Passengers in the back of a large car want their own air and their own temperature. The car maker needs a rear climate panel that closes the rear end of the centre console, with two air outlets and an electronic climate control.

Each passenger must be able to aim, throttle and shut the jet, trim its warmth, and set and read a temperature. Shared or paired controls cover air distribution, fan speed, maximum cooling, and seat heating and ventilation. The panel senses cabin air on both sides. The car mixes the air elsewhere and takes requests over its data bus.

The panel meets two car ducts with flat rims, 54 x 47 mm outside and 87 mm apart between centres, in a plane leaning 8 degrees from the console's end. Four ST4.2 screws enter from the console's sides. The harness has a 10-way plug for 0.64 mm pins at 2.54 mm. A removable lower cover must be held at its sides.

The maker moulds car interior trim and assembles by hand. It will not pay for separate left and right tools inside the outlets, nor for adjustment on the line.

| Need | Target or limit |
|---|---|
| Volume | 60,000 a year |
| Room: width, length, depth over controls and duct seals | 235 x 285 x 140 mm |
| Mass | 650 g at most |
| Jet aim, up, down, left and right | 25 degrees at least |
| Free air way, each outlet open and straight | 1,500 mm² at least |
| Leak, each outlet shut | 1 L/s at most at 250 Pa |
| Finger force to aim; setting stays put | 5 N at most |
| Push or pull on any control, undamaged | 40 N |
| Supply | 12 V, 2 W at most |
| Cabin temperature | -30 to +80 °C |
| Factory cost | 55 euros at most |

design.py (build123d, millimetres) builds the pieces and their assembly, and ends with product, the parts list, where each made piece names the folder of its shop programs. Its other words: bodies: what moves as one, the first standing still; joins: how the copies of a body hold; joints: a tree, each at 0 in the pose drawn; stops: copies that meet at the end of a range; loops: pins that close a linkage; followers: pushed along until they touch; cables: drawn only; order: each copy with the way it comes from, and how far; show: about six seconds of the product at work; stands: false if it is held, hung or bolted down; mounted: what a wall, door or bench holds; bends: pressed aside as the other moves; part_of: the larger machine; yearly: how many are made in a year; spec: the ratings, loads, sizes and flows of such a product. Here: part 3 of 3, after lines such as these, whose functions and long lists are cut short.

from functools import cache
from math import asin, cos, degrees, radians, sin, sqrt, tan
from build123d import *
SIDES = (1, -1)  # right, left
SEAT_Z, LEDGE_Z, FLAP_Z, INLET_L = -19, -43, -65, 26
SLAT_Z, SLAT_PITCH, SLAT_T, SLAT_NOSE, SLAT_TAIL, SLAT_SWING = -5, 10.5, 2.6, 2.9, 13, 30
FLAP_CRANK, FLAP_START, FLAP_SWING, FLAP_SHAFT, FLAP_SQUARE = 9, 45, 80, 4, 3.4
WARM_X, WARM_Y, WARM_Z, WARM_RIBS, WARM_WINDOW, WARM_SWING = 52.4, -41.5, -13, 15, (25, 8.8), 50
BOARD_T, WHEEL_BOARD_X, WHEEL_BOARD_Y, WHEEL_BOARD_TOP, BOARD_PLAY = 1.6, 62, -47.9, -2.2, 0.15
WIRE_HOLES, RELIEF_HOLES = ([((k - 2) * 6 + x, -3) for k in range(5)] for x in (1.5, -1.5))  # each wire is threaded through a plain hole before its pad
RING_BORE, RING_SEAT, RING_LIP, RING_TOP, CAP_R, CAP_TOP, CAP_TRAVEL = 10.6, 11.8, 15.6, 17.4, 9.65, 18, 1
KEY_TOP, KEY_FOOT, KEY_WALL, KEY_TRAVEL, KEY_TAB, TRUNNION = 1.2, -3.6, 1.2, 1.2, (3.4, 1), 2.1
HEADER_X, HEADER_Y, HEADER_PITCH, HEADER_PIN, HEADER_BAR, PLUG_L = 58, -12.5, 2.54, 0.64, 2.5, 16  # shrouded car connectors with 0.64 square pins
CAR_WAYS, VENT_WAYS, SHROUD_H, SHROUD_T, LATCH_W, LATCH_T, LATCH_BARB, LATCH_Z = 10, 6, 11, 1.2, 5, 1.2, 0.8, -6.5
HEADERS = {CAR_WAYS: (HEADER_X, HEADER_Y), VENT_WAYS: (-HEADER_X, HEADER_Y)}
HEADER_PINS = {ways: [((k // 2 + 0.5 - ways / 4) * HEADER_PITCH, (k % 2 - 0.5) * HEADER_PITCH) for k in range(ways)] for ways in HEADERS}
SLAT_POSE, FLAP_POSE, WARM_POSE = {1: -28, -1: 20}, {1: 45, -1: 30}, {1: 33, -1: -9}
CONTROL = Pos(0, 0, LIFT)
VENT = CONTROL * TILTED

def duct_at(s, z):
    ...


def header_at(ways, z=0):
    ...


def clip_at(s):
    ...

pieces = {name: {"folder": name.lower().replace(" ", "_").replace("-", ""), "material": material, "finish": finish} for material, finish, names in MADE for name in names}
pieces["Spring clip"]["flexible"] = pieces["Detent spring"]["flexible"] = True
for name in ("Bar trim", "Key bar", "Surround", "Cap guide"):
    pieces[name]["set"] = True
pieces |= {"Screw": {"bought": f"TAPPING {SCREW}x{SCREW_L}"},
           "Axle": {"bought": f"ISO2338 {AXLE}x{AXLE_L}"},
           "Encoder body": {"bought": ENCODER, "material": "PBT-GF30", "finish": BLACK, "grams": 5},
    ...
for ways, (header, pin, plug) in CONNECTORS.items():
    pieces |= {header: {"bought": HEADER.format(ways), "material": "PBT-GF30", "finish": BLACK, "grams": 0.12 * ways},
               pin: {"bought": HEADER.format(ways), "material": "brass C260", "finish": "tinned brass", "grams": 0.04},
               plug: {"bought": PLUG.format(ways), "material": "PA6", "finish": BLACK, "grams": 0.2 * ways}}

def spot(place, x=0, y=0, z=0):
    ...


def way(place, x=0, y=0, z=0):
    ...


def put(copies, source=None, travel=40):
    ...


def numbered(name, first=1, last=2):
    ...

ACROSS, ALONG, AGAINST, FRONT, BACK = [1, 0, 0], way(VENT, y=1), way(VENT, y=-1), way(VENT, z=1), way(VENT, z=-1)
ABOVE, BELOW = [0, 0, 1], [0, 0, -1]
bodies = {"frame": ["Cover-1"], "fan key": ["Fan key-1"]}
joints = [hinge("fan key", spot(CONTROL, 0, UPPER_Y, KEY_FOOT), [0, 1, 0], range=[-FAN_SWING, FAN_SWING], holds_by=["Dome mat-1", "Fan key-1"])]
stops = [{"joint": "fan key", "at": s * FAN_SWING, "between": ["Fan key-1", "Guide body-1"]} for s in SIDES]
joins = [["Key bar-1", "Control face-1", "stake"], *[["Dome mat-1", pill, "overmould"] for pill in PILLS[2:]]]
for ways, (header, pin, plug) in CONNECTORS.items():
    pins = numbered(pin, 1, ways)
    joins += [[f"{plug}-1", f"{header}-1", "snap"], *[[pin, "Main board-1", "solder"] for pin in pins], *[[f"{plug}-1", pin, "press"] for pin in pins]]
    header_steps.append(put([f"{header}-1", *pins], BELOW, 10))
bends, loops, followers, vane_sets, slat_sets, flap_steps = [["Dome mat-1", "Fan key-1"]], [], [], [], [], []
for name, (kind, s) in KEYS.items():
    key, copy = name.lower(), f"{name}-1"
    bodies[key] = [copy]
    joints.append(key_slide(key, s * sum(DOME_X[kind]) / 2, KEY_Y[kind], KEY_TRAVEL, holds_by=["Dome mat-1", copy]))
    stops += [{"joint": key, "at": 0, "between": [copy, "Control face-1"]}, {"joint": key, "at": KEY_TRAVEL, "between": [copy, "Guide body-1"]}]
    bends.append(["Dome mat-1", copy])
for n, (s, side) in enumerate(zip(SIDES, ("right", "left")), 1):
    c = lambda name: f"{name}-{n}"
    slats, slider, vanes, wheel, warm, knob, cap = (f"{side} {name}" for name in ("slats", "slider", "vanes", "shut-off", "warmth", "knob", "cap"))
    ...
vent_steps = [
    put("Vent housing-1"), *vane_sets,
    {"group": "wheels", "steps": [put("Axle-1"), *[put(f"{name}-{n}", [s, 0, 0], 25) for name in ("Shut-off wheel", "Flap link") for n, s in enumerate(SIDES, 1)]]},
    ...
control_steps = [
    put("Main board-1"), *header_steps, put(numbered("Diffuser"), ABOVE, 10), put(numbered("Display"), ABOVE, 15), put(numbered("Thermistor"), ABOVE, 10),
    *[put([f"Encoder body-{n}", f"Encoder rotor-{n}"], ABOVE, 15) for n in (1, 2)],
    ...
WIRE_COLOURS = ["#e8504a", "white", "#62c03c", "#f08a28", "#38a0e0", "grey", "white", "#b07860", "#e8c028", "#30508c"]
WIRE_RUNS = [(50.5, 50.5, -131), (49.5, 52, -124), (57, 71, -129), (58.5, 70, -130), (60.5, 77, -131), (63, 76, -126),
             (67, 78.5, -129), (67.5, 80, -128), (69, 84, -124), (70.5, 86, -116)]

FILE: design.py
PLUG_END = {ways: header_at(ways, -HEADER_BAR - PLUG_L) for ways in HEADERS}
cables = [{"d": 1.5, "finish": f"{colour} plastic", "through": [
    ["frame", spot(PLUG_END[CAR_WAYS], *pin), BELOW], ["frame", spot(CONTROL, x0, -40, -40 - k % 2 * 1.6), [0, -1, 0]],
    ["frame", spot(CONTROL, x0, -78, -40 - k % 2 * 1.6), [0, -1, -0.1]], ["frame", spot(CONTROL, x1, y1, -48 - k % 2 * 1.6), [(x1 - x0) / 40, -1, -0.2]]]}
    for k, (colour, pin, (x0, x1, y1)) in enumerate(zip(WIRE_COLOURS, HEADER_PINS[CAR_WAYS], WIRE_RUNS))]

cables += [{"d": 1, "finish": "black plastic", "through": [
    ["frame", spot(PLUG_END[VENT_WAYS], *pin), BELOW], ["frame", spot(CONTROL, pin[0] - 30, pin[1] - 8, -38 - k), [1, 0.2, 0]],
    ["frame", spot(VENT, -relief, WARM_Y, SEAT_Z - 5), FRONT], ["frame", spot(VENT, -relief, WHEEL_BOARD_Y, WARM_Z + y), AGAINST],
    ["frame", spot(VENT, -relief, WHEEL_BOARD_Y - BOARD_T, WARM_Z + y), AGAINST], ["frame", spot(VENT, -x, WHEEL_BOARD_Y - BOARD_T, WARM_Z + y), ALONG]]}
    for k, (pin, (x, y), (relief, _)) in enumerate(zip(HEADER_PINS[VENT_WAYS], WIRE_HOLES, RELIEF_HOLES))]  # the vent's own lead, from the wheel board to its plug

product = {
    "name": "Rear console vent and climate panel", "yearly": 60000, "part_of": "car centre console", "stands": False, "mounted": ["Cover-1"],
    "pieces": pieces, "bodies": bodies, "joins": joins, "joints": joints, "loops": loops, "followers": followers, "stops": stops, "bends": bends, "cables": cables,
    "order": [put("Cover-1"), *[{"put": [f"Spring clip-{n}"], "path": [way(clip_at(s), z=9), [-30 * s, 0, 0]]} for n, s in enumerate(SIDES, 1)],
              {"group": "vent", "steps": vent_steps}, put("@vent", FRONT, 110), put(numbered("Screw", 12, 15), BACK, 80),
              {"group": "control", "steps": control_steps}, put("@control", ABOVE), put(numbered("Screw", 16, 19), BELOW), put(["Vent plug-1", "Harness plug-1"], BELOW)],
    "show": [{"move": {"right slats": 45, "left slats": -40}, "seconds": 1},
             {"move": {"right vanes": 30, "left vanes": -30}, "seconds": 0.8},
             {"move": {"right shut-off": FLAP_SWING - FLAP_POSE[1], "left shut-off": -FLAP_POSE[-1], "right warmth": -70, "left warmth": 50}, "seconds": 1.2},
             {"light": True, "move": {"right knob": 120, "left knob": -120}, "seconds": 1.2},
             {"move": {"left cap": CAP_TRAVEL, "fan key": 3.4, "air key": KEY_TRAVEL, "right seat heat key": KEY_TRAVEL}, "seconds": 0.4},
             {"move": {"left cap": 0, "fan key": 0, "air key": 0, "right seat heat key": 0}, "seconds": 0.4},
             {"move": {f"{side} {name}": 0 for side in ("right", "left") for name in ("slats", "vanes", "shut-off")}, "seconds": 1}],
    "spec": {"size": [212, 255, None], "grams": 570, "volts": 12, "watts": 1.3,
             "loads": [{"on": f"{name}-1", "newtons": 45, "way": BACK} for name in ("Slider", "Shut-off wheel", "Warm wheel")]
             + [{"joint": joint, "newtons": 45} for joint in ("right slats", "right warmth")],
             "flows": [{"of": "air", "bar": 0.0025, "in": spot(duct_at(s, FLAP_Z - INLET_L + 1)), "out": spot(duct_at(s, SLAT_Z), y=SLAT_PITCH * 1.5),
                        "open": {f"{side} shut-off": -FLAP_POSE[s]}, "shut": {f"{side} shut-off": FLAP_SWING - FLAP_POSE[s]}}
                       for s, side in zip(SIDES, ("right", "left"))]}}
